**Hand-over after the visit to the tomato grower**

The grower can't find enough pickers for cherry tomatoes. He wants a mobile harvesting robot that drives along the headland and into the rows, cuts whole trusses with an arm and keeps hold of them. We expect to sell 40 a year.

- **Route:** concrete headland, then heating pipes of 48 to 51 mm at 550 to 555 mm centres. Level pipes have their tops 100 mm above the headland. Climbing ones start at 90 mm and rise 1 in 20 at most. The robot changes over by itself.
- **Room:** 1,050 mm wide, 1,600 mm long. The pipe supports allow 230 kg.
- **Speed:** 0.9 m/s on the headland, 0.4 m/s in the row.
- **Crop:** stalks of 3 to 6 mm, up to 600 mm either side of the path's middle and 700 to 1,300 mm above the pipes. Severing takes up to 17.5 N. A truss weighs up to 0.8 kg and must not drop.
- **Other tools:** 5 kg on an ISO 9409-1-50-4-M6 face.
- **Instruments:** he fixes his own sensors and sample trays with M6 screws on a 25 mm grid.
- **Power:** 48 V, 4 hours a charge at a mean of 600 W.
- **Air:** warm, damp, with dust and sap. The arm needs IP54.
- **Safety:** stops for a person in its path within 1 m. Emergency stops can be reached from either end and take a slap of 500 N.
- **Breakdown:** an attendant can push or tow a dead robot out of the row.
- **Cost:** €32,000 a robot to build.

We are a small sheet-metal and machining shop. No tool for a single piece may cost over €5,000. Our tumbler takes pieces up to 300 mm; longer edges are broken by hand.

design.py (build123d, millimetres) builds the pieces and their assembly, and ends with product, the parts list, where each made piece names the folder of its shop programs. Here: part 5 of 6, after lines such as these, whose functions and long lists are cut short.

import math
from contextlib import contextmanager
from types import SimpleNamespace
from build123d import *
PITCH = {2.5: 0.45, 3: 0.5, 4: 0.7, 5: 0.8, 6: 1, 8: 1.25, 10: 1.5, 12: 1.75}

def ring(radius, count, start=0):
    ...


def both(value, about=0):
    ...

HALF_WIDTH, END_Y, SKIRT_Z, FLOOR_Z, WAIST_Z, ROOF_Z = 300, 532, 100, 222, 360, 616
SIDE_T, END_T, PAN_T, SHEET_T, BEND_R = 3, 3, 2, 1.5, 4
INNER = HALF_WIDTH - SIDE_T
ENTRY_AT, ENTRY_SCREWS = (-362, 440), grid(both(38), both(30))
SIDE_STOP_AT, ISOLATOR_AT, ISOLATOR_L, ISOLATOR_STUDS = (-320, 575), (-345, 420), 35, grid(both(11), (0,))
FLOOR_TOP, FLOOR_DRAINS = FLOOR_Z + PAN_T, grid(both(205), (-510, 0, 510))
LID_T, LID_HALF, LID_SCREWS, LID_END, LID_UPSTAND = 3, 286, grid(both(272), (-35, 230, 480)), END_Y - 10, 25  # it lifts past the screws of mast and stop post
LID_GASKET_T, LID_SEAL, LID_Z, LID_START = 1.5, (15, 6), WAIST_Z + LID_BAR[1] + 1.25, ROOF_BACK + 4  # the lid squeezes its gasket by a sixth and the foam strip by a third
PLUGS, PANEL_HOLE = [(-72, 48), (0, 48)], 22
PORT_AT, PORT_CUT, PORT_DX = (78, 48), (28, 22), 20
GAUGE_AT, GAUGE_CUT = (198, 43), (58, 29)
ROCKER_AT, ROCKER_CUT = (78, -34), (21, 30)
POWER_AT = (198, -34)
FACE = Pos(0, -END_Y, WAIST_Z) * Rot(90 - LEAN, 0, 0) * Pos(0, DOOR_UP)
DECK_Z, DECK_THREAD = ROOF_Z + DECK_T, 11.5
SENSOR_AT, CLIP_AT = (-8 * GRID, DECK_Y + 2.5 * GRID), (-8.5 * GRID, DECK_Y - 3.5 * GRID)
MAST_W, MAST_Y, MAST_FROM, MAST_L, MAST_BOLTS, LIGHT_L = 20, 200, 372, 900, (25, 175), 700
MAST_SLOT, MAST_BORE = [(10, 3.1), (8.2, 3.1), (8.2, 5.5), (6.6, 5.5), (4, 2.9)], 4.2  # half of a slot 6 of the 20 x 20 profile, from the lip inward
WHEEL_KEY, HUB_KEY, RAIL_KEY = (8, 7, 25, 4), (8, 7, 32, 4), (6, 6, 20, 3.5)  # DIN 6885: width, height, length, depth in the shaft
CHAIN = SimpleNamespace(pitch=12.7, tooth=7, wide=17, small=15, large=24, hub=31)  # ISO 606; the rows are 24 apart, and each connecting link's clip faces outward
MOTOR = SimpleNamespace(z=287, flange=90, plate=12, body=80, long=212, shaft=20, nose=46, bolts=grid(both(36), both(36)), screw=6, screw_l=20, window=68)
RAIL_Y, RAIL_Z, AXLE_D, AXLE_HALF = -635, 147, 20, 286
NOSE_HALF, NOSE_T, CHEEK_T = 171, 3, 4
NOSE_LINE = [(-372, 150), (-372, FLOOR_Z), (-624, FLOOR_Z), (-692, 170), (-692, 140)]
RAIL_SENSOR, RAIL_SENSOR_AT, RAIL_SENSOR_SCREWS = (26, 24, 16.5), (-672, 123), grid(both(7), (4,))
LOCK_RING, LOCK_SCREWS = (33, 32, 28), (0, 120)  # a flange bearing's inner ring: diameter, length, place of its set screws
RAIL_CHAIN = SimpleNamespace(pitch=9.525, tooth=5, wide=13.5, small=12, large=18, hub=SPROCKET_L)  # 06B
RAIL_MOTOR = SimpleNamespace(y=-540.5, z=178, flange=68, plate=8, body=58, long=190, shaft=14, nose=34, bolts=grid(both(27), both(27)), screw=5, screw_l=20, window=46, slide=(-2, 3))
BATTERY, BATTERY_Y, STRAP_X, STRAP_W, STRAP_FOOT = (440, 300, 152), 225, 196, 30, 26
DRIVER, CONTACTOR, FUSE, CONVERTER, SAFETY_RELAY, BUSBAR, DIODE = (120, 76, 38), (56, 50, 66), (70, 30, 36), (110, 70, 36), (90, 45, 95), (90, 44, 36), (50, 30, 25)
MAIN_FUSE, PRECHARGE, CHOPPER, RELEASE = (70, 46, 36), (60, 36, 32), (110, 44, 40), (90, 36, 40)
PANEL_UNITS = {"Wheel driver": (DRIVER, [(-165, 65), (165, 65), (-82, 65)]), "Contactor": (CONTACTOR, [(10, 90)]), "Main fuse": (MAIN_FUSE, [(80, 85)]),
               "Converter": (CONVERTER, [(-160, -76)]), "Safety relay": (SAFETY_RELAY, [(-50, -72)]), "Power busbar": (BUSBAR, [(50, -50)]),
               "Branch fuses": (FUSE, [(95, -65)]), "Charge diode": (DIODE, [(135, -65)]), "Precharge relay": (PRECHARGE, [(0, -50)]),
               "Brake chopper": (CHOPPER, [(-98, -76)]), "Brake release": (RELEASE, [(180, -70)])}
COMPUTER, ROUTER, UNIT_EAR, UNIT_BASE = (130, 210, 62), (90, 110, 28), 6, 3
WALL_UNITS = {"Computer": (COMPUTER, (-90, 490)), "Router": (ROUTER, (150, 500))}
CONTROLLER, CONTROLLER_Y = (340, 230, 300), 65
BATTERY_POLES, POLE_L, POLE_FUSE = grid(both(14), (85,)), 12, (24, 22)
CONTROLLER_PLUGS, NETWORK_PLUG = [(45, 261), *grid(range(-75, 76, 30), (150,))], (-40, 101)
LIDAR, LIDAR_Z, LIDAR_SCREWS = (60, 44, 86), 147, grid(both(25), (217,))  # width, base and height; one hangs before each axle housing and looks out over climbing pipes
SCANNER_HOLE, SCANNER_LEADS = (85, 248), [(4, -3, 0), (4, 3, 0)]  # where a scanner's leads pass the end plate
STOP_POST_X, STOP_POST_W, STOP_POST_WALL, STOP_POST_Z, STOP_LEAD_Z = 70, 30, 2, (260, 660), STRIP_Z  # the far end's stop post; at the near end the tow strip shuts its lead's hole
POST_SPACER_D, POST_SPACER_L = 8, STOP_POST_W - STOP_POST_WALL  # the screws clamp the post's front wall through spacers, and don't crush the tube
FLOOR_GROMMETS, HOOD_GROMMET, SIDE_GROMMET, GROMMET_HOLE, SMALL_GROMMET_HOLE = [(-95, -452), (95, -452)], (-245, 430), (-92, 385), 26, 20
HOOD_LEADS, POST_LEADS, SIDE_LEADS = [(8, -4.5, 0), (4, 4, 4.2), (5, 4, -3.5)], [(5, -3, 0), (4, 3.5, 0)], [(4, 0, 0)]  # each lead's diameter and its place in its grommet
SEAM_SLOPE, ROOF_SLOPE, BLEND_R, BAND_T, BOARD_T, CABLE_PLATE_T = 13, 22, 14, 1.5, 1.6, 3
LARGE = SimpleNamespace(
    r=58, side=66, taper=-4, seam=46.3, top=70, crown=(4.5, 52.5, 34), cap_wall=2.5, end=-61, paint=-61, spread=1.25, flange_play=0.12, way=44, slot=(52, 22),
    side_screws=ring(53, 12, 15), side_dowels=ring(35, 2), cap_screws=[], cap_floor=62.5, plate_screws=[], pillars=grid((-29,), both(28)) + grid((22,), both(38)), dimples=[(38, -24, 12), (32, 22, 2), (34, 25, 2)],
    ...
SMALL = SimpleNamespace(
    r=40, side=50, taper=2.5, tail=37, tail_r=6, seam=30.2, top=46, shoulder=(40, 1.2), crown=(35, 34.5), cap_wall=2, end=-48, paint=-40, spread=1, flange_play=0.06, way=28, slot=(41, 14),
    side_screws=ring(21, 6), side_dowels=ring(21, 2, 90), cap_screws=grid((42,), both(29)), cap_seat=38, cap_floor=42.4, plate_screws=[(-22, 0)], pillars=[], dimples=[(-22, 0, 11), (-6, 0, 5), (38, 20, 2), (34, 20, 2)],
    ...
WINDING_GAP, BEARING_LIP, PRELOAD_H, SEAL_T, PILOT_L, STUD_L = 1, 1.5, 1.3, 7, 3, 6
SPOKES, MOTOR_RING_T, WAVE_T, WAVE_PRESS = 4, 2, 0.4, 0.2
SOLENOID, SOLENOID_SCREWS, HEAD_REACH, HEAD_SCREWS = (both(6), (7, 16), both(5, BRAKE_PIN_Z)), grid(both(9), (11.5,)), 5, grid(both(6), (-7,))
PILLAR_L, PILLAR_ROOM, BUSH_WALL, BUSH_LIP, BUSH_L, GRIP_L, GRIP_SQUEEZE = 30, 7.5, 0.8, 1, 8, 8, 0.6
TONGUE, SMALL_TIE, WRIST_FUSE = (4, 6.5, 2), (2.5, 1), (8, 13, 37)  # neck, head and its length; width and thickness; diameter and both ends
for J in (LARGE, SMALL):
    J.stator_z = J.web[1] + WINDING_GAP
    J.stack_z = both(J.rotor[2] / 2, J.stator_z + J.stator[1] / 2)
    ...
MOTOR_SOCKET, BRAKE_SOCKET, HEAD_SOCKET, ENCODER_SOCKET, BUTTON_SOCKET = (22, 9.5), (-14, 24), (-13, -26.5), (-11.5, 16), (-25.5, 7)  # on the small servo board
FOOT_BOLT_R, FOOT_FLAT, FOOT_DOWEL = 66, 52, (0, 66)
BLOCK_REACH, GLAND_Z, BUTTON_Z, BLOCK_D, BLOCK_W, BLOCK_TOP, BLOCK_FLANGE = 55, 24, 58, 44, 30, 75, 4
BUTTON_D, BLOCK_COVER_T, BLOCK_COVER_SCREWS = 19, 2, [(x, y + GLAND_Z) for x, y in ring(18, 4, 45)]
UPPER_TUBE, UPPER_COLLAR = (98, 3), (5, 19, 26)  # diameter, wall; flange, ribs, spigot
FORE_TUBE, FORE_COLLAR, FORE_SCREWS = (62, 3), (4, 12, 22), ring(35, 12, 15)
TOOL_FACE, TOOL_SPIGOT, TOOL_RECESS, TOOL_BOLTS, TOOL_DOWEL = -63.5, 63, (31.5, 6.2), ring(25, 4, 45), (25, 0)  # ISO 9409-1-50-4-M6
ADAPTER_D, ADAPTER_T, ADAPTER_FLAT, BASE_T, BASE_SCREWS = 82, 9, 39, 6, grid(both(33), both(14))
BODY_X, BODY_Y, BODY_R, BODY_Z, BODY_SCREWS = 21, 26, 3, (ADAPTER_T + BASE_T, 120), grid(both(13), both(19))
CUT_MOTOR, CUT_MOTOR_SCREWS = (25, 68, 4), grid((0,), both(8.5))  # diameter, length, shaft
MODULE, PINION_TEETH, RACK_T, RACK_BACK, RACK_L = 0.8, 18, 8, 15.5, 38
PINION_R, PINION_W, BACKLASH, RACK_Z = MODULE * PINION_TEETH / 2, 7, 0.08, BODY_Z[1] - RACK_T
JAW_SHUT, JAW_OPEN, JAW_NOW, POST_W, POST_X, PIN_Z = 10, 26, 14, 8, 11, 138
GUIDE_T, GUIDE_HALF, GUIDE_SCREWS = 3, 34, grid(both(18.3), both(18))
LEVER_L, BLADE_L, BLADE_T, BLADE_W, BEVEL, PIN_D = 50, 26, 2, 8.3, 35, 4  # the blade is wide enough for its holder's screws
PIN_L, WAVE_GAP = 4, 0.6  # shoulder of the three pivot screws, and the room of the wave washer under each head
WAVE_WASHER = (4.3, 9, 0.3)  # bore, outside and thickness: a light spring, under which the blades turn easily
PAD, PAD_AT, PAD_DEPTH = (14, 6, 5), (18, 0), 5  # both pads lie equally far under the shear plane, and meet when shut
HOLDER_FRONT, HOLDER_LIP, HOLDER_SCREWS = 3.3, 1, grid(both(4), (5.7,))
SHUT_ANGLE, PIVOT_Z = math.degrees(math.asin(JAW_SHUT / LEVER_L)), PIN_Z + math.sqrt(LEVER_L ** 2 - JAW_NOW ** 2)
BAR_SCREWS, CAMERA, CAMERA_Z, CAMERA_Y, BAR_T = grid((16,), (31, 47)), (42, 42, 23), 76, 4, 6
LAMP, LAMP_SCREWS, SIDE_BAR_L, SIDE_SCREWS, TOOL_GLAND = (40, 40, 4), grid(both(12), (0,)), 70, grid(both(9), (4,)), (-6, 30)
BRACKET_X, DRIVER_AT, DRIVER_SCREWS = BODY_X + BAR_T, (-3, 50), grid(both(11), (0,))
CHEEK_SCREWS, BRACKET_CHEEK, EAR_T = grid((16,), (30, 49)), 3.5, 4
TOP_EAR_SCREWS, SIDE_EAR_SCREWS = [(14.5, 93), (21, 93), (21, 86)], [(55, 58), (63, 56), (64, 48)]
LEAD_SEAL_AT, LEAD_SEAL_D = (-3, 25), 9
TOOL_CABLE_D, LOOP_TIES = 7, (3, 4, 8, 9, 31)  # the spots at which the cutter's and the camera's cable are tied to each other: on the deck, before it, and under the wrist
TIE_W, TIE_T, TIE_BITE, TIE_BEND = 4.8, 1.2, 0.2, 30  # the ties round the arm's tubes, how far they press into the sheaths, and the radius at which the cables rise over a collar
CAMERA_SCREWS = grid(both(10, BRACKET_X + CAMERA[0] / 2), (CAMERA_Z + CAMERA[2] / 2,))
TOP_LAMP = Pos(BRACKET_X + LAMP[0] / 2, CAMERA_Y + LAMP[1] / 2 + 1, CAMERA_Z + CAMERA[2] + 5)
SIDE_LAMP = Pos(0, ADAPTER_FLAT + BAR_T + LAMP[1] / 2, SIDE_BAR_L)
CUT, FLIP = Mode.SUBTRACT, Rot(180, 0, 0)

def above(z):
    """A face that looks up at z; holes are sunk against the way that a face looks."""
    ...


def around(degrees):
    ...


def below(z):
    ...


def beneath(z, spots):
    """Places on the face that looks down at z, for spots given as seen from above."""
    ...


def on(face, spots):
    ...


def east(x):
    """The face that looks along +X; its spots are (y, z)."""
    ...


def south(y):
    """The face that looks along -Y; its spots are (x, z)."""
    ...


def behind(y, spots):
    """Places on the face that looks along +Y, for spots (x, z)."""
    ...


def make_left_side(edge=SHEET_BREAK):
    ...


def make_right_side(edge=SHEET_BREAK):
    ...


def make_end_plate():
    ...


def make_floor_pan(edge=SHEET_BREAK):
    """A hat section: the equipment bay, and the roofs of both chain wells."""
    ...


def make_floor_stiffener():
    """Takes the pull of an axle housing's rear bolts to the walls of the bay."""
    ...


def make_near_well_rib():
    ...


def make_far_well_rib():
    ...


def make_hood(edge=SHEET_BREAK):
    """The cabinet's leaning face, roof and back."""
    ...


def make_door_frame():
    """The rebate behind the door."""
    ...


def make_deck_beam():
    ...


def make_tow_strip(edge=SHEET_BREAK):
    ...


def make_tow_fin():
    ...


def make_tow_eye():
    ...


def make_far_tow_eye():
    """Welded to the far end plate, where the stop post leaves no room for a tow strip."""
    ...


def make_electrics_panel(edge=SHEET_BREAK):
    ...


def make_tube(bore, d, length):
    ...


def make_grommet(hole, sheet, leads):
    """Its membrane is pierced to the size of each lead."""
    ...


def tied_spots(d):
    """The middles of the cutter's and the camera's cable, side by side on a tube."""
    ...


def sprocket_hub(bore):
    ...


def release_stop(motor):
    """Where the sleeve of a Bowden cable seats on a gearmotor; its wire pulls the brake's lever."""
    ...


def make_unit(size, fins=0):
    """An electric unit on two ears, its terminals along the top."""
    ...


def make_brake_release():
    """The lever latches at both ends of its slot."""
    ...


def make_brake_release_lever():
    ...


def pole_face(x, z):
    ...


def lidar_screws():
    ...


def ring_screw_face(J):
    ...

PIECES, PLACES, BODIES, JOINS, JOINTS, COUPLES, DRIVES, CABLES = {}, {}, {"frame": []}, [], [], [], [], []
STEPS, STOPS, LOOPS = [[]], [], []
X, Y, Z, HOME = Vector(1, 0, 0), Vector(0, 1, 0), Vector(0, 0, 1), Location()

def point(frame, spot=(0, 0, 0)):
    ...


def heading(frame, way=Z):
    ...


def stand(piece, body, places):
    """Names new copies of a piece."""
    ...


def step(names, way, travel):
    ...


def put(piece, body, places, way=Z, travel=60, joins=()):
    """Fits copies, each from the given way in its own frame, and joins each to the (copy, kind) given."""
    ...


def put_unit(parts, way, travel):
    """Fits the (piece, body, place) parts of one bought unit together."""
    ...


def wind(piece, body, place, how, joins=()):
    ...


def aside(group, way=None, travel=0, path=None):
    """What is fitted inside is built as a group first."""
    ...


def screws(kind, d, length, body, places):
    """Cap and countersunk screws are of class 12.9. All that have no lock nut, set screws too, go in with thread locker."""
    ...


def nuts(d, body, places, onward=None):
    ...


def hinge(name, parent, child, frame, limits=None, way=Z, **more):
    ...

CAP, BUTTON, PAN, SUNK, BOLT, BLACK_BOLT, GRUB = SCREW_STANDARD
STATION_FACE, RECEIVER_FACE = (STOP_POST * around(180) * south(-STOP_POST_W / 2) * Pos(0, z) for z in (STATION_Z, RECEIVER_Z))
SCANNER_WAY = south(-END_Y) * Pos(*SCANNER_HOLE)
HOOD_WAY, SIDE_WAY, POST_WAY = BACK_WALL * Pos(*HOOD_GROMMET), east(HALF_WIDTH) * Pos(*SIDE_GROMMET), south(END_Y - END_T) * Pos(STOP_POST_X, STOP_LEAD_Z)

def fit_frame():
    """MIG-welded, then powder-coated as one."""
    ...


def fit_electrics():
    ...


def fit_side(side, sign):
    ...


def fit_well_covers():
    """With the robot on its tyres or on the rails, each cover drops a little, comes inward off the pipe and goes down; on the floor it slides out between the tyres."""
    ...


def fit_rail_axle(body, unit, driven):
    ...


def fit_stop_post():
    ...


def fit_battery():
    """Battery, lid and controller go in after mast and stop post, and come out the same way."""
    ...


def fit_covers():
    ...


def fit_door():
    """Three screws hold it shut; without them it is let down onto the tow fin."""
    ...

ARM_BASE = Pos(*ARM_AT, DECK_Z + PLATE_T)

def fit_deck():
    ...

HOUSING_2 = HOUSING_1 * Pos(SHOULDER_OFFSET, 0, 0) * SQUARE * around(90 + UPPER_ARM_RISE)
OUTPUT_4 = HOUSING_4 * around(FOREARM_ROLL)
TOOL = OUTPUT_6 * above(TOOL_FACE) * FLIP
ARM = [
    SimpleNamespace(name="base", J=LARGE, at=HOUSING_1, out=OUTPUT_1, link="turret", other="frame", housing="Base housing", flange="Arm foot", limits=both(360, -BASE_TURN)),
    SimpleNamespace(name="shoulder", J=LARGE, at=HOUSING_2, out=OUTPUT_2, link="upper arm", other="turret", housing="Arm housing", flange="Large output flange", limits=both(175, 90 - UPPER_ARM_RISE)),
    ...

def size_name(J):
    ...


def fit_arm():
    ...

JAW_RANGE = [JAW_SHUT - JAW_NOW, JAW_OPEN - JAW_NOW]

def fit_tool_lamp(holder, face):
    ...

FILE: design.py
def fit_cutter():
    put("Dowel 6x12", "tool", TOOL * Pos(*TOOL_DOWEL, -TOOL_RECESS[1]), Z, 10, [("Tool flange-1", "press")])
    put("Tool adapter", "tool", TOOL, Z, 12)
    screws(CAP, 6, 10, "tool", on(TOOL * above(ADAPTER_T - 6.2), TOOL_BOLTS))
    motor_face, halves = TOOL * above(RACK_Z - 4), (TOOL, TOOL * around(180))
    with aside("cutter", heading(TOOL), 10):
        put("Cutter body", "tool", TOOL)
        motor, shaft = put_unit([("Cutter motor", "tool", motor_face), ("Cutter motor shaft", "pinion", motor_face)], heading(TOOL, -Z), 110)
        screws(SUNK, 3, 8, "tool", on(TOOL * above(RACK_Z - 0.3), CUT_MOTOR_SCREWS))
        put("Cutter base", "tool", TOOL * above(ADAPTER_T), -Z, 10)
        screws(SUNK, 4, 12, "tool", [TOOL * place for place in beneath(ADAPTER_T + 0.3, BODY_SCREWS)])
        pinion = put("Cutter pinion", "pinion", motor_face * above(4.5), Z, 10, [(shaft, "glue")])
        jaws = [put("Rack jaw", body, half * Pos(0, JAW_NOW, 0), Z, 12) for body, half in zip(("upper jaw", "lower jaw"), halves)]
        guide = put("Rack guide", "tool", TOOL * above(BODY_Z[1]), Z, 30)
        screws(CAP, 3, 10, "tool", on(TOOL * above(BODY_Z[1] + GUIDE_T), GUIDE_SCREWS))
        opened = math.degrees(math.asin(JAW_NOW / LEVER_L)) - SHUT_ANGLE
        blades = [half * above(PIVOT_Z) * Rot(0, -90, 0) * FLIP * around(opened) for half in halves]
        with aside("snips", heading(TOOL), 20):
            for side, place, under, roof in zip(("upper", "lower"), blades, (below(0), above(BLADE_T)), (PAD_DEPTH, PAD_DEPTH - BLADE_T)):
                body, seat = side + " blade", place * Pos(PAD_AT[0], 0) * under
                with aside(body, heading(place), 20):
                    holder = put(f"{side.capitalize()} pad holder", body, seat)
                    put("Stalk pad", body, seat * Pos(0, PAD_AT[1], roof), -Y, 8, [(holder, "glue")])
                    step(stand("Blade", body, [place]), heading(seat, -Z), 5)
                    screws(BUTTON, 2.5, 5, body, [seat * spot for spot in beneath(-BLADE_T, HOLDER_SCREWS)])
            # The pivot's shoulder is shorter than both blades and the wave washer together: the lock nut sets the washer, which presses the edges together
            put("Wave washer M4", "upper blade", blades[0] * above(BLADE_T), Z, 5)
            put("Pivot screw", "upper blade", blades[0] * above(BLADE_T + WAVE_GAP), Z, 14)
            put("Washer M3", "upper blade", blades[0] * below(-BLADE_T), Z, 10)
            nuts(3, "upper blade", [blades[0] * below(-BLADE_T - 0.5)])
        for side, half in zip(("upper", "lower"), halves):
            pin = half * Pos(0, JAW_NOW, PIN_Z) * Rot(0, -90, 0)
            put("Wave washer M4", side + " jaw", pin, Z, 5)
            put("Blade screw", side + " jaw", pin * above(WAVE_GAP), Z, 12)
    screws(CAP, 4, 14, "tool", on(TOOL * above(BODY_Z[0]), BASE_SCREWS))
    put("Gland M12", "tool", TOOL * east(BODY_X) * Pos(*TOOL_GLAND), Z, 12)
    put("Lead seal", "tool", TOOL * behind(BODY_Y, [LEAD_SEAL_AT])[0], Z, 8, [("Cutter body-1", "press")])
    with aside("camera", heading(TOOL, X), 30):
        put("Camera bracket", "tool", TOOL)
        put("Camera", "tool", TOOL * Pos(BRACKET_X, CAMERA_Y, CAMERA_Z), -Y, 10)
        screws(CAP, 3, 10, "tool", [TOOL * place for place in behind(CAMERA_Y + BAR_T, CAMERA_SCREWS)])
    screws(BUTTON, 3, 8, "tool", [TOOL * place for place in behind(BODY_Y + BRACKET_CHEEK, CHEEK_SCREWS)])
    screws(BUTTON, 4, 12, "tool", on(TOOL * east(BRACKET_X), BAR_SCREWS))
    with aside("top lamp", heading(TOOL, Y), 40):
        fit_tool_lamp("Top lamp holder", TOP_LAMP)
    screws(BUTTON, 3, 16, "tool", on(TOOL * east(BRACKET_X + EAR_T), TOP_EAR_SCREWS))
    with aside("side lamp", heading(TOOL, Y), 30):
        put("Lamp bracket", "tool", TOOL)
        driver = TOOL * behind(ADAPTER_FLAT, [DRIVER_AT])[0]
        put("Cutter driver", "tool", driver, -Z, 10)
        screws(CAP, 3, 10, "tool", on(driver * above(BAR_T), DRIVER_SCREWS))
        with aside("side lamp's holder", heading(TOOL), 30):
            fit_tool_lamp("Side lamp holder", SIDE_LAMP)
        screws(BUTTON, 3, 14, "tool", on(TOOL * east(1.5 * EAR_T), SIDE_EAR_SCREWS))
        nuts(3, "tool", [place * FLIP for place in on(TOOL * east(-EAR_T / 2), SIDE_EAR_SCREWS)])
    screws(BUTTON, 4, 12, "tool", [TOOL * place for place in behind(ADAPTER_FLAT + BAR_T, SIDE_SCREWS)])
    per_degree = math.radians(PINION_R)
    hinge("cutter", "tool", "pinion", motor_face, [round(travel / per_degree, 2) for travel in JAW_RANGE])
    DRIVES.append({"joint": "cutter", "by": [motor, shaft], "rated": 0.7, "peak": 1.1, "speed": 180, "brake": False})
    for side, half, jaw in zip(("upper", "lower"), halves, jaws):
        JOINTS.append({"name": side + " jaw", "type": "slide", "on": "tool", "moves": side + " jaw", "at": point(half, (POST_X, 0, RACK_Z + RACK_T / 2)), "axis": heading(half, Y), "range": JAW_RANGE})
        COUPLES.append({"follows": side + " jaw", "drive": "cutter", "ratio": per_degree, "between": [jaw, pinion]})
        STOPS.extend({"joint": side + " jaw", "at": end, "between": [jaw, guide]} for end in JAW_RANGE)
        hinge(side + " blade", side + " jaw", side + " blade", half * Pos(BLADE_T / 2, JAW_NOW, PIN_Z), way=X)
    LOOPS.append({"between": ["upper blade", "lower blade"], "at": point(TOOL, (0, 0, PIVOT_Z)), "axis": heading(TOOL, X)})


def fit_all():
    fit_frame()
    fit_electrics()
    fit_side("left", -1)
    fit_side("right", 1)
    fit_rail_axle("near rail axle", HOME, True)
    fit_rail_axle("far rail axle", around(180), False)
    fit_well_covers()
    fit_covers()
    fit_door()
    fit_deck()
    fit_stop_post()
    fit_battery()
    fit_arm()
    fit_cutter()


YELLOW, BLUE, BLACK, SILVER = "#e6ac0c paint", "#1259b8 paint", "#1b1c20 paint", "#c6c9cc paint"
S235, DC01, C45, AL, CAST_AL = "mild steel S235", "steel DC01", "steel C45", "aluminium 6061-T6", "aluminium A356"


def made(material, finish, *names, **more):
    PIECES.update({name: {"folder": name.lower().replace(" ", "_"), "material": material, "finish": finish, **more} for name in names})


def bought(title, parts, **more):
    """parts: the finish and grams of each piece of the unit."""
    PIECES.update({name: {"bought": title, "finish": finish, "grams": grams, **more} for name, (finish, grams) in parts.items()})


def threads(places, d, depth, male=False, pitch=None):
    return [{"male": male, "d": d, "pitch": pitch or PITCH[d], "from": point(place), "to": point(place, (0, 0, -depth))} for place in places]

def list_pieces():
    made("structural steel S355", YELLOW, "Left side", "Right side", "Near well rib", "Far well rib")
    made("structural steel S355", BLACK, "Bearing doubler")
    made(S235, YELLOW, "End plate", "Floor pan", "Floor stiffener", "Motor doubler", "Door frame", "Deck beam", "Stop post", "Far tow eye")
    made(DC01, YELLOW, "Hood", "Door", "Side hatch")
    made("aluminium 5052-H32", YELLOW, "Battery lid")
    made(AL, YELLOW, "Lid bar", "Lid end bar")
    made("aluminium 5052-H32", BLACK, "Well cover", "Mirrored well cover")
    made("rubber EPDM", "black rubber", "Lid gasket")
    made("foam", "black rubber", "Lid seal")
    made(S235, BLACK, "Tow strip", "Tow fin", "Tow eye", "Axle housing", "Scanner plate", "Axle cheek", "Rail motor bracket", "Chain guard")
    made(S235, "zinc steel", "Battery strap", "Rail motor clamp", "End washer", "Bearing spacer", "Idler spacer")
    made(S235, "#6d7176 phosphated steel", "Arm plate")
    made(AL, "#3a3c42 anodised aluminium", "Bearing carrier")
    made(AL, "#26262c anodised aluminium", "Deck")
    made("aluminium 6063-T6", "aluminium", "Light mast", "Upper arm tube", "Forearm tube")
    made(C45, "blackened steel", "Rail hub", "Tyre shaft")
    made(C45, "zinc steel", "Rail wheel", "Rail axle", "Tyre hub", "Idler axle")
    made(AL, "aluminium", "Electrics panel", "Arm foot", "Connector block", "Connector cover", "Upper arm collar", "Forearm collar", "Fluted sleeve", "Elbow adapter",
         "Large output flange", "Wrist flange", "Forearm flange", "Tool flange", "Large bearing plate", "Small bearing plate")
    made(CAST_AL, BLUE, "Base housing", "Arm housing", "Wrist housing", "Hand housing")
    made(CAST_AL, SILVER, "Large cap", "Small cap")
    made("PA12", "#c9cbcc plastic", "Shoulder band", "Elbow band", "Wrist band", flexible=True)
    made("alloy steel 42CrMo4", "steel", "Large rotor shaft", "Small rotor shaft")
    made("stainless steel 304", "stainless steel", "Large centre tube", "Small centre tube", "Large cable plate", "Small cable plate", "Slot cover")
    made("spring steel", "blackened steel", "Large brake star", "Small brake star")
    made(C45, "blackened steel", "Pin guide")
    made("PA12", "white plastic", "Large tube bush", "Small tube bush")
    made("phosphor bronze", "bronze", "Large clutch hub", "Small clutch hub", "Large clutch washer", "Small clutch washer")
    made("felt", "#2a2a2c rubber", "Gap seal")
    made("FR4", "green plastic", "Large servo board", "Small servo board")
    made(AL, "#1b1c20 anodised aluminium", "Tool adapter", "Cutter base", "Cutter body")
    made(C45, "blackened steel", "Cutter pinion", "Rack jaw")
    made("stainless steel 304", "stainless steel", "Rack guide")
    made("stainless steel 420", "blackened steel", "Blade")
    made("foam", "#b9bbbd rubber", "Large cap gasket", "Small cap gasket")
    made("rubber NBR", "black rubber", "Stalk pad")
    made("PA12", "black plastic", "Camera bracket", "Lamp bracket", "Top lamp holder", "Side lamp holder")
    made("stainless steel 304", "blackened steel", "Upper pad holder", "Lower pad holder")
    PIECES.update({f"Washer M{d}": {"bought": f"ISO7089 M{d}"} for d in (3, 8)})
    PIECES.update({f"Dowel {size}": {"bought": f"ISO2338 {size}"} for size in ("3x6", "5x12", "5x16", "6x12")})
    PIECES.update({f"Bearing {size} {race}": {"bought": f"BEARING {size}"} for size in (6205, 6805, 6803, 6802, 6800) for race in ("outer", "inner")})
    for key, grams in ((WHEEL_KEY, 10), (HUB_KEY, 13), (RAIL_KEY, 5)):
        name = "Key {}x{}x{}".format(*key)
        bought(f"parallel key DIN 6885 A {name[4:]}", {name: ("steel", grams)}, material="steel")
    for length, grams in ((10, 2), (11, 2), (15, 2), (PILLAR_L, 5)):
        bought(f"brass standoff M3 x {length}, male and female", {f"Standoff {length}": ("brass", grams)}, material="brass", threads=threads([HOME], 3, STUD_L, True) + threads([above(length)], 3, STUD_L + 1))
    bought("turf tyre 13 x 6.50-6 on a steel rim", {"Tyre": ("#242426 rubber", 2300), "Rim": ("grey paint", 1000)})
    PIECES["Tyre"]["material"], PIECES["Rim"]["material"] = "rubber", "steel"
    bought("brushless servo motor 48 V 500 W, geared 30:1, with encoder, brake and its release lever", {"Tyre gearmotor": ("black paint", 4150), "Tyre gearmotor shaft": ("steel", 300)})
    bought("brushless servo motor 48 V 200 W, geared 25:1, with encoder, brake and its release lever", {"Rail gearmotor": ("black paint", 2140), "Rail gearmotor shaft": ("steel", 150)})
    bought("sprocket 08B, 24 teeth, bore 25", {"Tyre sprocket": ("steel", 560)}, material="steel")
    bought("idler sprocket 08B, 14 teeth, on a sealed ball bearing, bore 16", {"Chain idler": ("steel", 135), "Chain idler ring": ("steel", 38)}, material="steel")
    for name, title, chain, bore, grams in (("Twin sprocket", "08B, 2 x 15 teeth", CHAIN, MOTOR.shaft, 350), ("Rail motor sprocket", "06B, 12 teeth", RAIL_CHAIN, RAIL_MOTOR.shaft, 85),
                                            ("Rail axle sprocket", "06B, 18 teeth", RAIL_CHAIN, AXLE_D, 180)):
        hub = sprocket_hub(bore) / 2
        bought(f"sprocket {title}, bore {bore}", {name: ("steel", grams)}, material="steel", threads=threads([south(-hub) * Pos(0, chain.hub / 2)], 6, hub - bore / 2))
    bought("roller chain 08B-1, 90 pitches", {"Tyre chain": ("blackened steel", 780)}, material="steel")
    bought("roller chain 06B-1, 36 pitches", {"Rail chain": ("blackened steel", 140)}, material="steel")
    bought("oval flange bearing unit UCFL204", {"Rail bearing": ("#55585a paint", 330), "Rail bearing ring": ("steel", 110)})
    PIECES["Rail bearing ring"]["threads"] = threads([around(angle) * south(-LOCK_RING[0] / 2) * Pos(0, LOCK_RING[2]) for angle in LOCK_SCREWS], 5, (LOCK_RING[0] - AXLE_D) / 2)
    bought("zinc alloy hinge 40 x 40", {"Door hinge": ("black paint", 25), "Door hinge leaf": ("black paint", 20)}, material="zinc")
    bought("nylon blanking plug 22", {"Blanking plug": ("black plastic", 2)}, material="PA6")
    bought("battery gauge 48 V 0.3 W", {"Charge gauge": ("black plastic", 22)})
    bought("rocker switch 24 V 16 A", {"Light switch": ("black plastic", 14), "Light switch rocker": ("#d02a24 plastic", 2)})
    bought("charging inlet 58 V 15 A with cap", {"Charging port": ("black plastic", 25)})
    bought("latching push button 22 mm, 48 V 3 A", {"Power button": ("stainless steel", 35)}, threads=threads([HOME], PANEL_HOLE, 14, True, 1))
    bought("push button 19 mm, 24 V 2 A", {"Enable button": ("stainless steel", 22)}, threads=threads([HOME], BUTTON_D, 14, True, 1))
    bought("emergency stop button 22 mm, two contacts 24 V 3 A", {"Stop button": ("red plastic", 55)}, threads=threads([HOME], PANEL_HOLE, 14, True, 1))
    bought("emergency stop station, two contacts 24 V 3 A", {"Stop station": ("yellow plastic", 130), "Stop station knob": ("red plastic", 20)})
    bought("radio emergency stop receiver 24 V 2 W, two channels", {"Stop receiver": ("yellow plastic", 150)})
    bought("battery isolator 58 V 100 A with removable key and terminal cover", {"Battery isolator": ("black plastic", 155)}, threads=threads([above(14)], PANEL_HOLE, 14, True, 1))
    bought("panel nut M22 x 1", {"Panel nut": ("brass", 5)}, material="brass", threads=threads([above(4)], PANEL_HOLE, 4, False, 1))
    for d, grams in ((20, 12), (12, 4)):
        bought(f"cable gland M{d} x 1.5", {f"Gland M{d}": ("black plastic", grams)}, material="PA6", threads=threads([HOME], d, 8, True, 1.5))
    for name, hole, sheet in (("Floor grommet", GROMMET_HOLE, PAN_T), ("Hood grommet", GROMMET_HOLE, SHEET_T), ("Side grommet", SMALL_GROMMET_HOLE, SIDE_T), ("Post grommet", SMALL_GROMMET_HOLE, END_T),
                              ("Scanner grommet", SMALL_GROMMET_HOLE, END_T)):
        bought(f"rubber grommet {hole} for {sheet} mm sheet", {name: ("black rubber", 4)}, material="rubber")
    bought(f"ribbed plug for square tube {STOP_POST_W} x {STOP_POST_WALL}", {"Post plug": ("black plastic", 5)}, material="HDPE")
    for d in (4, 5):
        bought(f"steel spacer {POST_SPACER_D} x {POST_SPACER_L} for M{d}", {f"Post spacer M{d}": ("zinc steel", 7)}, material="steel")
    bought("slot nut M5 for slot 6", {"Slot nut": ("zinc steel", 2)}, material="steel", threads=threads([east(MAST_SLOT[1][0])], 5, MAST_SLOT[1][0] - MAST_SLOT[-1][0] - 0.6))
    bought("ultrasonic sensor 24 V 1 W", {"Rail sensor": ("black plastic", 15)})
    bought("cable entry plate with two membranes", {"Cable entry": ("black plastic", 35)})
    bought("cable clip 10", {"Cable clip": ("black plastic", 3)})
    bought("cable tie 4.8 x 370", {"Upper arm tie": ("black plastic", 2)}, material="PA6", flexible=True)
    bought("cable tie 4.8 x 250", {"Forearm tie": ("black plastic", 2)}, material="PA6", flexible=True)
    bought("cable tie 4.8 x 120", {"Loop tie": ("black plastic", 1)}, material="PA6", flexible=True)
    for name in ("Large bundle tie", "Small bundle tie", "Fuse tie"):
        bought(f"cable tie 2.5 x 100, as {name.lower()}", {name: ("black plastic", 0.3)}, material="PA6", flexible=True)
    bought("lithium iron phosphate battery 48 V 62.5 Ah with protection board and thermistor", {"Battery": ("#23456e plastic", 28750)}, threads=threads([pole_face(*BATTERY_POLES[1])], 8, POLE_L))
    bought("battery pole fuse 58 V 60 A, M8, with insulating cap", {"Pole fuse": ("red plastic", 55)}, threads=threads([HOME], 8, 10, True))
    bought("in-line fuse 5 x 20, 6.3 A time-lag, 125 V DC, sleeved", {"Wrist fuse": ("black plastic", 3)})
    bought("precharge relay 58 V, coil 24 V, with a resistor of 22 ohm 25 W", {"Precharge relay": ("grey plastic", 90)})
    bought("brake chopper for a 48 V bus, setting in at 60 V, with a resistor of 3.3 ohm 100 W", {"Brake chopper": ("aluminium", 280)})
    bought("latching hand lever for three Bowden cables, with a switch 24 V 1 A", {"Brake release": ("black plastic", 150), "Brake release lever": ("red plastic", 45)})
    bought("servo driver 48 V 30 A with brake output and safe torque off", {"Wheel driver": ("black paint", 380)})
    bought("contactor 48 V 100 A, coil 24 V, with mirror contact", {"Contactor": ("grey plastic", 350)})
    bought("fuse block 58 V with a common feed and fuses of 50, 20, 10, 5 and 1 A", {"Main fuse": ("black plastic", 140)})
    bought("fuse block 32 V with a common feed and six fuses of 1 to 5 A", {"Branch fuses": ("black plastic", 90)})
    bought("blocking diode module 100 V 30 A", {"Charge diode": ("black plastic", 60)})
    bought("DC converter 48 V to 24 V 10 A", {"Converter": ("aluminium", 450)})
    bought("configurable safety relay 24 V, six two-channel inputs and a feedback loop, with delayed contacts", {"Safety relay": ("yellow plastic", 230)})
    bought("fused distribution block 48 V 100 A", {"Power busbar": ("grey plastic", 200)})
    bought("fanless industrial computer 24 V 60 W with CAN and USB", {"Computer": ("grey paint", 1800)})
    bought("wireless router 24 V 6 W", {"Router": ("grey paint", 250)})
    bought("arm controller 48 V 1000 W, arm outlet fused 12.5 A, with logic and vision computer on an inlet of 24 V 60 W", {"Arm controller": ("#17181a paint", 6500)})
    bought("safety laser scanner 24 V 4 W, two safe outputs and Ethernet", {"Lidar": ("black plastic", 250)}, threads=threads(lidar_screws(), 3, 7))
    bought("light and climate sensor 24 V 0.5 W", {"Light sensor": ("#c4c7c8 plastic", 110)})
    bought("LED strip 24 V 10 W", {"Light strip": ("white plastic", 25)})
    for J, kind, watts, newtons, grams in ((LARGE, "25, high-torque hat type", 500, 60, (760, 420, 170, 670, 160, 24)), (SMALL, "20, flat cup type", 150, 40, (300, 150, 200, 190, 45, 8))):
        size = size_name(J)
        bought(f"strain wave reducer size {kind}, 100:1, with sealed crossed roller bearing",
               {f"{size} reducer": ("steel", grams[0]), f"{size} reducer output": ("steel", grams[1]), f"{size} wave generator": ("steel", grams[2])}, material="steel")
        PIECES[f"{size} reducer output"]["threads"] = threads(beneath(J.end, J.out_screws), J.out_screw[0], J.out_l - 3)
        bought(f"frameless brushless motor 48 V {watts} W", {f"{size} stator": ("copper", grams[3]), f"{size} rotor": ("blackened steel", grams[4])})
        bought(f"shaft seal DIN 3760 A {J.seal_d} x {J.out_bore} x {SEAL_T}, NBR", {f"{size} shaft seal": ("black rubber", J.seal_d - 4)}, material="rubber NBR")
        bought(f"wave spring washer {J.bearing[1]}, free height 2.5, {newtons} N at {PRELOAD_H}", {f"{size} preload spring": ("blackened steel", 0.7)}, material="spring steel", flexible=True)
        bought("disc spring {1} x {0} x {2}, free height {3}, {5} N at {4}".format(*J.spring, *J.spring_h, J.spring_force), {f"{size} clutch spring": ("blackened steel", 2 if J is LARGE else 1)},
               material="spring steel", flexible=True)
        bought(f"slit rubber sealing insert {J.tube[1]} x {GRIP_L}", {f"{size} cable grip": ("black rubber", 1)}, material="rubber")
        bought(f"circlip DIN 471 {J.tail_d} x {J.circlip[1]}", {f"{size} circlip": ("blackened steel", 1)}, material="spring steel", flexible=True)
        bought(f"magnetic ring {J.motor_ring_d} for the incremental encoder", {f"{size} motor encoder ring": ("blackened steel", grams[5])}, material="steel")
        bought(f"magnetic ring {J.encoder_d} on a hub, for the absolute encoder", {f"{size} output encoder ring": ("blackened steel", J.encoder_d / 2)}, material="steel",
               threads=threads([ring_screw_face(J)], 3, 3.5))
        bought(f"absolute encoder board {J.encoder_d + 4}, 19 bits, 5 V", {f"{size} output encoder": ("green plastic", 5)})
    bought("spring-applied hardened brake pin with solenoid 12 V, 8 W to pull in and 1 W to hold", {"Brake solenoid": ("zinc steel", 8), "Brake pin": ("steel", 1.5)})
    bought("incremental encoder read head 5 V", {"Encoder head": ("black plastic", 2)})
    bought("DC motor 25 mm 24 V 8 W, geared 200:1, with encoder", {"Cutter motor": ("steel", 125), "Cutter motor shaft": ("steel", 2)})
    PIECES["Cutter motor"]["threads"] = threads(on(HOME, CUT_MOTOR_SCREWS), 3, 6)
    bought("stainless wave spring washer {} x {} x {}, two waves, free height {:g}, 55 N at {}".format(*WAVE_WASHER, WAVE_GAP + WAVE_PRESS, WAVE_GAP),
           {"Wave washer M4": ("stainless steel", 0.1)}, material="stainless spring steel 301", flexible=True)
    for name in ("Pivot screw", "Blade screw"):
        bought(f"stainless shoulder screw {PIN_D} x {PIN_L}, M3, as {name.lower()}", {name: ("stainless steel", 1.5)}, material="stainless steel", threads=threads([above(-PIN_L)], 3, 6, True))
    bought("stereo depth camera 42 x 42 x 23, USB 5 V 2 W", {"Camera": ("#d5d8da paint", 60)}, threads=threads(on(around(180) * south(0), [(BRACKET_X - x, z - CAMERA_Z) for x, z in CAMERA_SCREWS]), 3, 5))
    bought("LED panel 24 V 2 W", {"Tool lamp": ("black plastic", 14)}, threads=threads(beneath(0, LAMP_SCREWS), 3, LAMP[2] - 0.5))
    bought("motor driver module 24 V 2 A, RS-485", {"Cutter driver": ("#b9b4a4 plastic", 15)}, threads=threads(on(HOME, DRIVER_SCREWS), 3, 6))
    bought(f"rubber sealing insert {LEAD_SEAL_D} for two leads", {"Lead seal": ("black rubber", 1)}, material="rubber")


def cable(d, *runs, finish="black rubber"):
    """A run is a body, the frame in which its spots are given, and the spots: (x, y, z), or (x, y, z, heading)."""
    spots = [(body, frame, spot) for body, frame, *run in runs for spot in run]
    at = [Vector(point(frame, spot[:3])) for _, frame, spot in spots]
    through = []
    for (body, frame, spot), before, here, after in zip(spots, at[:1] + at, at, at[1:] + at[-1:]):
        way = heading(frame, spot[3]) if len(spot) > 3 else heading(HOME, (after - before).normalized())
        through.append([body, list(here), way])
    CABLES.append({"d": d, "finish": finish, "through": through})


def fixed(*spots):
    return ("frame", HOME, *spots)


def terminal(piece, x, copy=0, rise=45, leaving=True):
    """The run into or out of a terminal of an electric unit, x along its row."""
    size = {**PANEL_UNITS, **WALL_UNITS}[piece][0]
    way = Z if leaving else -Z
    spots = [(x, size[0] / 2 - 10, size[2] + z, way) for z in (0, rise)]
    return ("frame", PLACES[piece][copy], *(spots if leaving else spots[::-1]))


def jumper(d, start, end, *between, finish="black rubber"):
    cable(d, terminal(*start), *between, terminal(*end, leaving=False), finish=finish)


def through(face, lead, way):
    """A lead's run through its place in a grommet: along the face's Z, or against it."""
    _, x, y = lead
    return ("frame", face, *[(x, y, z * way.Z, way) for z in (-10, 10)])


def from_door(at, dx, deep):
    """From a unit down the back of the door, and in a slack loop over the hinge line."""
    x, y = at[0] + dx, at[1]
    return [("door", FACE, (x, y, -deep, -Z), (x, y - 15, -deep - 15, -Y), (x, -65, -40, -Y)), fixed((0.8 * x, -455, 330, Y), (0.6 * x, -380, 365, Y))]


def lay_carrier_cables():
    pole_y, pole_z, red = BATTERY_Y - BATTERY[1] / 2 - POLE_L, FLOOR_TOP + BATTERY_POLES[0][1], "red rubber"
    minus, plus = (fixed((x, pole_y - cap, pole_z, -Y), (x, -50, pole_z + 20)) for (x, _), cap in zip(BATTERY_POLES, (0, POLE_FUSE[1])))
    feed, onward = (("frame", PLACES["Battery isolator"][0], (x, y, -ISOLATOR_L - 12, -Z), (x, y, -ISOLATOR_L - 40, -Z)) for x, y in ISOLATOR_STUDS[::-1])
    cable(8, minus, terminal("Power busbar", -15, leaving=False))
    cable(8, plus, fixed((70, -200, 440)), *backward([feed]), finish=red)
    cable(8, onward, fixed((120, -260, 410)), terminal("Main fuse", 14, leaving=False), finish=red)
    jumper(8, ("Main fuse", -14), ("Contactor", 14), finish=red)
    jumper(8, ("Contactor", -14), ("Power busbar", 15), finish=red)
    jumper(3, ("Main fuse", -7), ("Precharge relay", 10), finish=red)
    jumper(3, ("Precharge relay", 0), ("Power busbar", 17), finish=red)
    jumper(3, ("Safety relay", 13), ("Precharge relay", -10), fixed((-22, -245, 400)))
    jumper(6, ("Power busbar", -4), ("Brake chopper", 0), fixed((-25, -262, 410)))
    jumper(4, ("Main fuse", -2), ("Converter", 25), fixed((-30, -200, 370)), finish=red)
    jumper(4, ("Power busbar", -11), ("Converter", 20))
    for copy in range(3):
        jumper(7, ("Power busbar", 7 * copy - 7), ("Wheel driver", 10, copy))
        jumper(4, ("Safety relay", 6 * copy - 6), ("Wheel driver", -10, copy))
        jumper(4, ("Computer", 30 * copy - 80), ("Wheel driver", -25, copy), finish="blue rubber")
    for copy, sign in enumerate((-1, 1)):
        cable(8, terminal("Wheel driver", 26, copy, 10), fixed((sign * 100, -0.4 * MOTOR.body, MOTOR.z, Y)))
    hole_x, hole_y = FLOOR_GROMMETS[0]
    cable(8, terminal("Wheel driver", 26, 2), fixed((-90, -300, 350), (hole_x, hole_y - 4, 260, -Z), (hole_x, hole_y - 4, 210, -Z), (-50, RAIL_MOTOR.y + 0.4 * RAIL_MOTOR.body, RAIL_MOTOR.z, -Y)))
    for sign in (-1, 1):
        x, (y, z) = sign * (NOSE_HALF - CHEEK_T - 8), RAIL_SENSOR_AT
        cable(3, terminal("Computer", 20 + 8 * sign), fixed((hole_x + 4 * sign, hole_y + 5, 270, -Z), (hole_x + 4 * sign, hole_y + 5, 205, -Z), (0.5 * x, -450, 165), (x, -485, 140, -Y), (x, -590, 115), (x, y + RAIL_SENSOR[0] / 2, z - 5, -Y)))
    jumper(6, ("Converter", -20), ("Branch fuses", -10), fixed((-30, -300, 390)))
    jumper(4, ("Branch fuses", -5), ("Computer", -95), fixed((-40, -270, 450)))
    jumper(4, ("Branch fuses", 0), ("Router", -30))
    jumper(4, ("Branch fuses", 5), ("Safety relay", -15))
    jumper(4, ("Charge diode", -6), ("Main fuse", 7), finish=red)
    jumper(4, ("Safety relay", 15), ("Contactor", 0))
    jumper(4, ("Computer", 90), ("Router", 0), finish="blue rubber")
    for at, dx, deep, d, end, finish in ((PORT_AT, -6, 22, 4, ("Charge diode", 6), red), (PORT_AT, 6, 22, 4, ("Power busbar", 4), "black rubber"), (GAUGE_AT, 4, 14, 2, ("Main fuse", 3), red),
                                         (GAUGE_AT, -4, 14, 2, ("Power busbar", 11), "black rubber"), (POWER_AT, 0, 30, 3, ("Converter", 15), "black rubber"), (ROCKER_AT, 0, 22, 3, ("Branch fuses", 10), "black rubber")):
        cable(d, *from_door(at, dx, deep), terminal(*end, leaving=False), finish=finish)
    plug_x, hood_x, hood_z = -CONTROLLER[0] / 2 - 20, *HOOD_GROMMET
    for k, (start, lead, (dy, z)) in enumerate(zip((("Power busbar", 0), ("Safety relay", 0), ("Branch fuses", -7)), HOOD_LEADS, CONTROLLER_PLUGS[4:])):
        cable(lead[0], terminal(*start), fixed((hood_x + 60, -190 - 10 * k, hood_z - 30)), through(HOOD_WAY, lead, -Z),
              fixed((hood_x + lead[1], 5, hood_z + lead[2], Y), (plug_x - 45, CONTROLLER_Y + dy - 5, LID_Z + z - 35), (plug_x, CONTROLLER_Y + dy, LID_Z + LID_T + z, X)))
    cable(4, fixed((HALF_WIDTH - 36, *SIDE_STOP_AT, -X), (120, -300, 520)), terminal("Safety relay", 10, leaving=False))
    strip_x, strip_y = HALF_WIDTH + MAST_W / 2, MAST_Y - MAST_W / 2 - 1.5
    cable(4, fixed((strip_x - 6, strip_y, 850, -X), (276, strip_y, 805), (268, strip_y, 600), (INNER, 110, 470), (HALF_WIDTH + 22, -50, 400)), through(SIDE_WAY, SIDE_LEADS[0], -Z),
          fixed((215, -200, 400)), *backward(from_door(ROCKER_AT, 6, 22)))
    entry_y, entry_z, loop = *ENTRY_AT, (-322, -200, 290, Y)  # the network lead runs outside, its far half in a conduit
    cable(7, terminal("Router", 30), fixed((-200, entry_y, entry_z + 30), (-INNER + 10, entry_y - 9, entry_z, -X), (-HALF_WIDTH - 6, entry_y - 9, entry_z, -X), (-326, -330, 390), loop), finish="white rubber")
    sensor_x, plug_y, plug_z = -CONTROLLER[0] / 2 - 42, CONTROLLER_Y + CONTROLLER_PLUGS[0][0], LID_Z + LID_T + CONTROLLER_PLUGS[0][1]
    cable(9, fixed(loop, (-322, -60, 350), (-318, 10, 440), (-INNER, 25, 470, X), (plug_x, CONTROLLER_Y + NETWORK_PLUG[0], LID_Z + LID_T + NETWORK_PLUG[1], X)))
    cable(3, fixed((SENSOR_AT[0], SENSOR_AT[1] + 38, DECK_Z + 12, Y), (-238, -110, DECK_Z + 6), (-245, 20, 615), (-235, plug_y, plug_z - 12), (sensor_x, plug_y, plug_z, X)))


def past_battery(side, z):
    """From the far end of the bay to the electrics, between the battery and a well."""
    return fixed((side * 200, 430, z - 10), (side * 228, 380, z, -Y), (side * 228, 80, z + 6, -Y), (side * 205, -70, z + 10))


def lay_safety_cables():
    """The stop post's leads, both scanners' leads, and the brakes' Bowden cables."""
    for lead, face, way_z, pin in zip(POST_LEADS, (STATION_FACE, RECEIVER_FACE), (346, 340), (17, -10)):
        x, y, z = STOP_POST_X + math.copysign(7, lead[1]), END_Y + STOP_POST_W / 2, face.position.Z
        cable(lead[0], ("frame", face, (0, 0, 0, -Z)), fixed((x, y - 2, z - 25, -Z), (x, y + 6, STOP_LEAD_Z + 35, -Z)), ("frame", POST_WAY, (*lead[1:], -2, Z)), past_battery(1, way_z),
              terminal("Safety relay", pin, leaving=False))
    (x, y), socket_y = FLOOR_GROMMETS[1], NOSE_LINE[-1][0] - NOSE_T - LIDAR[0] / 2
    for k, unit in enumerate((HOME, around(180))):
        for dy, lead, way_z, end in ((3, SCANNER_LEADS[0], 346, ("Safety relay", 3 - 6 * k)), (-2, SCANNER_LEADS[1], 340, ("Computer", 60 - 15 * k))):
            cable(lead[0], ("frame", unit, (LIDAR[0] / 2, socket_y + 3 * dy, LIDAR_Z + 70, X)), through(unit * SCANNER_WAY, lead, -Z),
                  past_battery(-1, way_z) if k else fixed((40, -330, way_z + 50)), terminal(*end, leaving=False))
    sleeves = [(PLACES["Tyre gearmotor"][0], MOTOR, [(-115, -35, 340), (-95, -95, 348), (-10, -160, 385), (130, -190, 385)]), (PLACES["Tyre gearmotor"][1], MOTOR, [(135, -45, 345), (175, -150, 370)]),
               (PLACES["Rail gearmotor"][0], RAIL_MOTOR, [(0, RAIL_MOTOR.y + 12, 210), (35, -492, 192), (72, -465, 178), (x + 4, y, FLOOR_Z - 12, Z), (x + 4, y, FLOOR_Z + 50, Z), (150, -330, 385)])]
    for k, (face, motor, way) in enumerate(sleeves):
        cable(5, ("frame", face, (*release_stop(motor), Z)), fixed(*way), terminal("Brake release", 6 * k - 9, leaving=False), finish="grey rubber")
    jumper(3, ("Brake release", 10), ("Safety relay", -13), fixed((60, -275, 420)))


def controller_plug(k):
    dy, z = CONTROLLER_PLUGS[k]
    y, z, x = CONTROLLER_Y + dy, LID_Z + LID_T + z, -CONTROLLER[0] / 2 - 20
    return (x, y, z, -X), (x - 70, y - 15, z + 60)


def tie_together(one, other):
    """A tie draws two cables' spots together until they lie side by side."""
    way, apart = (Vector(one[2]) + Vector(other[2])).normalized(), Vector(other[1]) - Vector(one[1])
    place = Plane(Vector(one[1]) + apart / 2, apart - way * apart.dot(way), way).location
    for spot, x in zip((one, other), both(TOOL_CABLE_D / 2)):
        spot[1:] = point(place, (x, 0, 0)), heading(place)
    wind("Loop tie", one[0], place * around(180 * (heading(place, Y)[2] < 0)), "tied")


def under_ties(k):
    """One cable's runs under the upper arm's two ties, with its rise over each collar, and under the forearm's tie."""
    (x, y), (first, second) = tied_spots(UPPER_TUBE[0])[k], PLACES["Upper arm tie"]
    run = TIE_BEND * math.sin(math.radians(45))
    over = x + TIE_BEND - run
    return (("upper arm", first, (over, y, -run, (Z - X).normalized()), (x, y, 0, Z)), ("upper arm", second, (x, y, 0, Z), (over, y, run, (Z + X).normalized())),
            ("forearm", PLACES["Forearm tie"][0], (*tied_spots(FORE_TUBE[0])[k], 0, Z)))


def lay_outer_cables():
    """The arm's main cable, and the cutter's and camera's cables, which are tied along the arm with slack loops.
    While these two are fitted, the controller keeps the base and the three wrist axes to half a turn each way"""
    gland = ARM_BASE * south(-FOOT_FLAT) * Pos(0, GLAND_Z, BLOCK_REACH)
    clip = (CLIP_AT[0] - 14, CLIP_AT[1], DECK_Z + 7, -Y)
    cable(9, fixed(*controller_plug(1), (-262, -95, 645), (-256, -190, 636), (-250, -255, 635), clip, (-212, -485, 630), (-172, -530, 595), (-125, -545, 580), (-69, -545, 590), (-12, -522, 635)), ("frame", gland, (0, 0, 26, -Z), (0, 0, -8, -Z)))
    ends = [[(BODY_X + 42, -24, 12), (BODY_X + 16, *TOOL_GLAND, -X), (BODY_X - 8, *TOOL_GLAND, -X)], [(BRACKET_X + 22, -22, 20), (BRACKET_X + 21, CAMERA_Y - 21, CAMERA_Z, Z)]]
    for k, end in enumerate(ends):
        d, forearm, (*upper_ties, fore_tie) = 8 * k, OUTPUT_4 * above(SMALL.flange_z) * FLIP * around(-12 * k), under_ties(k)
        deck = [(-285, -95, 640), (-258, -177, 650), (-261, -295, 640), (-243, -435, 637), (-193, -490, 625), (-141, -512, 615), (-90, -515, 632), (-62, -490, 668), (-73, -430, 692), (-80, -400, 705)]
        cable(TOOL_CABLE_D, fixed(*controller_plug(2 + k), *[(x - d, y - d / 2, z) for x, y, z in deck]),
              ("upper arm", HOUSING_2, *[(x, y, z - d) for x, y, z in ((-55, -45, -25), (-75, 20, -25), (-20, 76, -20))]), *upper_ties, ("upper arm", HOUSING_2, (420, 82, -20 - d)),
              ("elbow link", HOME, *[(x, y + d, z) for x, y, z in ((165, -720, 1026), (222, -660, 1003), (185, -625, 940), (166, -690, 855))]),
              ("forearm", forearm, (-13, 42, 70), (20, 35, 100)), fore_tie, ("forearm", forearm, (32, 21, 200), (14, 42, 240), (-25, 52, 262)),
              ("wrist", HOME, *[(x + d / 2, y + d, z) for x, y, z in ((250, -800, 570), (244, -768, 498), (262, -748, 468), (292, -750, 496), (365, -765, 590))]),
              ("tool", TOOL, (BODY_X + 25, -50, -5), *end))
    for spot in LOOP_TIES:
        tie_together(*(lead["through"][spot] for lead in CABLES[-len(ends):]))


def down_tube(axis, d):
    """Through the grip at the centre tube's far end."""
    J = axis.J
    return (axis.other, axis.out, *[(J.grip_holes[d], 0, z, -Z) for z in (J.tube_z[0] + GRIP_L + 2, J.flange_z)])


def top_run(axis):
    """From a joint's board, through the tie on the cable plate's tongue, over the bush and down the centre tube."""
    J = axis.J
    (x, y), r, lying, edge = J.bundle_at, 3 * J.cable, J.cable_plate_top + J.cable / 2 + 0.1, J.tie_x + TONGUE[2]
    crest = lying + 1 + 0.3 * J.cable
    return [(axis.link, axis.at, (edge + r, 0, J.board_z + BOARD_T + 1, Z), (edge + r, 0, lying - r, Z), (edge, 0, lying, -X), (J.tie_x, 0, lying, -X), (x + r, y, crest, -X), (x, y, crest - r, -Z)),
            down_tube(axis, J.cable)]


def side_run(axis):
    """From under a joint's board, past the bearing plate and out of the side boss."""
    J = axis.J
    x, r = J.way_x + J.cable / 2 + 1.5, 3 * J.cable
    return [(axis.link, axis.at, (x, 0, J.board_z - 4, -Z), (x, 0, r, -Z), (x + r, 0, 0, X))]


def backward(runs):
    return [(body, frame, *[(*spot[:3], -spot[3]) for spot in spots[::-1]]) for body, frame, *spots in runs[::-1]]


def service_loop(J, start, end):
    """A hairpin of slack under the board, from one angle to another and back: the board lifts clear of the seam with its plugs in."""
    outer, inner, z, sense = J.star_r + 5.5, J.star_r - 1, J.plate_top + 6, math.copysign(1, end - start)
    middle = (outer + inner) / 2

    def spot(r, angle, way):
        return (*ring(r, 1, angle)[0], z, Vector(*ring(1, 1, angle + way)[0]))

    return [spot(outer, start, 90 * sense), spot(outer, end, 90 * sense), spot(middle, end + sense * math.degrees((outer - middle) / middle), 180), spot(inner, end, -90 * sense), spot(inner, start, -90 * sense)]


def motor_lead(J, socket):
    """From the winding to the board; its slack hangs in the side boss."""
    r, start, x, top = 3 * J.lead, J.way_x - 8.5, J.slot[0] - 3, J.stator_z + J.stator[1]
    over, back = Vector(x - start, -r) / 2, (Vector(*socket) - Vector(x, r)) / 2
    return [(start, 0, top, Z), (start + over.X, over.Y, top + over.length, over.normalized()), (x, -r, top, -Z), (x, -r, -r, -Z), (x, 0, -2 * r, Y), (x, r, -r, Z),
            (x, r, J.board_z - 2 * r, Z), (x + back.X, r + back.Y, J.board_z - r, back.normalized()), (*socket, J.board_z, Z)]

def lay_arm_cables():
    """Loose single cores twist in the centre tubes, and their contacts are latched into the plug after threading."""
    base, shoulder, elbow, roll, pitch, hand = ARM
    foot = ("frame", ARM_BASE, (0, -FOOT_FLAT - BLOCK_REACH + 8, GLAND_Z, Y), (0, -25, GLAND_Z, Y))
    cable(LARGE.cable, foot, *backward(top_run(base)))
    button, over = [LARGE.spread * value for value in BUTTON_SOCKET], LARGE.cable_plate_top + 4
    cable(3, ("frame", ARM_BASE, (0, -FOOT_FLAT - BLOCK_REACH + 30, BUTTON_Z, Y), (0, -30, BUTTON_Z, Y)), *backward([down_tube(base, 3)]),
          (base.link, base.at, (1, 3, over - 9, Z), (-8, 4, over, -X), (button[0] + 9, button[1], over, -X), (*button, over - 9, -Z), (*button, LARGE.board_z + BOARD_T + 4, -Z)))
    for start, end in ((side_run(base), top_run(shoulder)), (side_run(shoulder), side_run(elbow))):
        cable(LARGE.cable, *start, *backward(end))
    (d, inner, outer), r = WRIST_FUSE, 3 * SMALL.cable  # the fuse lies in the plus core; the other cores pass beside it
    z, plug = LARGE.cable_plate_top + d / 2, LARGE.board_z + BOARD_T + 2
    cable(SMALL.cable, (elbow.link, elbow.at, (outer, 0, plug, X), (outer + (z - plug) / 2, 0, (z + plug) / 2, Z), (outer, 0, z, -X)), finish="red rubber")
    cable(SMALL.cable, (elbow.link, elbow.at, (inner, 0, z, -X), (r - 1, 0, z, -X), (-1, 0, z - r, -Z)), down_tube(elbow, SMALL.cable), *backward(side_run(roll)))
    for start, end in ((roll, pitch), (pitch, hand)):
        cable(SMALL.cable, *top_run(start), *backward(side_run(end)))
    for axis in ARM:
        J = axis.J
        motor, brake, head, encoder = ([J.spread * value for value in socket] for socket in (MOTOR_SOCKET, BRAKE_SOCKET, HEAD_SOCKET, ENCODER_SOCKET))
        rim = Vector(*encoder).normalized() * (J.encoder_d / 2 + 1.5)
        leads = [(J.lead, *motor_lead(J, motor)),
                 (1, (SOLENOID[0][0], J.star_r + 14, J.plate_top + 6, -X), (brake[0] - 4.5, brake[1] + 2.5, J.plate_top + 6), *service_loop(J, 145, 170), (*brake, J.board_z, Z)),
                 (1, (-3, J.head_at.position.Y - 7, J.plate_top + 6, -X), *service_loop(J, -130, -160), (*head, J.board_z, Z)),
                 (0.5, (rim.X, rim.Y, J.board_z + BOARD_T, Z), (rim.X, rim.Y, J.cable_plate_z - 2, Z))]
        for d, *spots in leads:  # motor, brake, incremental and absolute encoder
            cable(d, (axis.link, axis.at, *spots), finish="white rubber")
    (x, z), y, (driver_x, driver_z) = LEAD_SEAL_AT, ADAPTER_FLAT - 3, DRIVER_AT
    inside = ([(BODY_X - 8, *TOOL_GLAND, -X), (x + 2, 10, z, Y)], [(x - 2, -2, RACK_Z - 4 - CUT_MOTOR[1], -Z), (x - 2, 10, z, Y)])
    for dx, start in zip((2, -2), inside):  # the supply's cores from the gland, and the motor's lead, both out to the driver
        cable(3, ("tool", TOOL, *start, (x + dx, BODY_Y + 1, z, Y), (x + dx, y, z + 9, Z), (x + dx, y, driver_z - 12, Z)))
    cable(3, ("tool", TOOL, (driver_x + 10, y - 2, driver_z + 12, Z), (22, ADAPTER_FLAT - 2, SIDE_BAR_L + 8), (LAMP[0] / 2, ADAPTER_FLAT + 16, SIDE_BAR_L + 2, -X)))
    cable(3, ("tool", TOOL, (driver_x + 15, y - 1, driver_z + 6, X), (BRACKET_X + 15, ADAPTER_FLAT + 6, 80), (BRACKET_X + 20, CAMERA_Y + 36, CAMERA_Z + CAMERA[2] + 5, Z)))


def lay_cables():
    lay_carrier_cables()
    lay_safety_cables()
    lay_outer_cables()
    lay_arm_cables()


def posed(*angles):
    return {axis.name: angle for axis, angle in zip(ARM, angles)}


def copies(piece, shape):
    return [place * shape for place in PLACES[piece]]


if __name__ == "__main__":
    fit_all()
    list_pieces()
    lay_cables()
    assembly = Compound(children=[
        *copies("Floor pan", make_floor_pan()),  # Floor pan
        *copies("Floor stiffener", make_floor_stiffener()),  # Floor stiffener
        *copies("End plate", make_end_plate()),  # End plate
        *copies("Hood", make_hood()),  # Hood
        *copies("Door frame", make_door_frame()),  # Door frame
        *copies("Deck beam", make_deck_beam()),  # Deck beam
        *copies("Left side", make_left_side()),  # Left side
        *copies("Right side", make_right_side()),  # Right side
        *copies("Near well rib", make_near_well_rib()),  # Near well rib
        *copies("Far well rib", make_far_well_rib()),  # Far well rib
        *copies("Tow strip", make_tow_strip()),  # Tow strip
        *copies("Tow fin", make_tow_fin()),  # Tow fin
        *copies("Tow eye", make_tow_eye()),  # Tow eye
        *copies("Far tow eye", make_far_tow_eye()),  # Far tow eye
        *copies("Washer M8", make_tube(8.4, 16, 1.6)),  # Washer M8
        *copies("Electrics panel", make_electrics_panel()),  # Electrics panel
        *copies("Wheel driver", make_unit(DRIVER, 6)),  # Wheel driver
        *copies("Contactor", make_unit(CONTACTOR)),  # Contactor
        *copies("Main fuse", make_unit(MAIN_FUSE)),  # Main fuse
        *copies("Converter", make_unit(CONVERTER, 6)),  # Converter
        *copies("Safety relay", make_unit(SAFETY_RELAY)),  # Safety relay
        *copies("Power busbar", make_unit(BUSBAR)),  # Power busbar
        *copies("Branch fuses", make_unit(FUSE)),  # Branch fuses
        *copies("Charge diode", make_unit(DIODE, 3)),  # Charge diode
        *copies("Precharge relay", make_unit(PRECHARGE)),  # Precharge relay
        *copies("Brake chopper", make_unit(CHOPPER, 4)),  # Brake chopper
        *copies("Brake release", make_brake_release()),  # Brake release
        *copies("Brake release lever", make_brake_release_lever()),  # Brake release lever
        *copies("Computer", make_unit(COMPUTER, 16)),  # Computer
        *copies("Router", make_unit(ROUTER)),  # Router
        *copies("Floor grommet", make_grommet(GROMMET_HOLE, PAN_T, [(GROMMET_HOLE - 6, 0, 0)])),  # Floor grommet
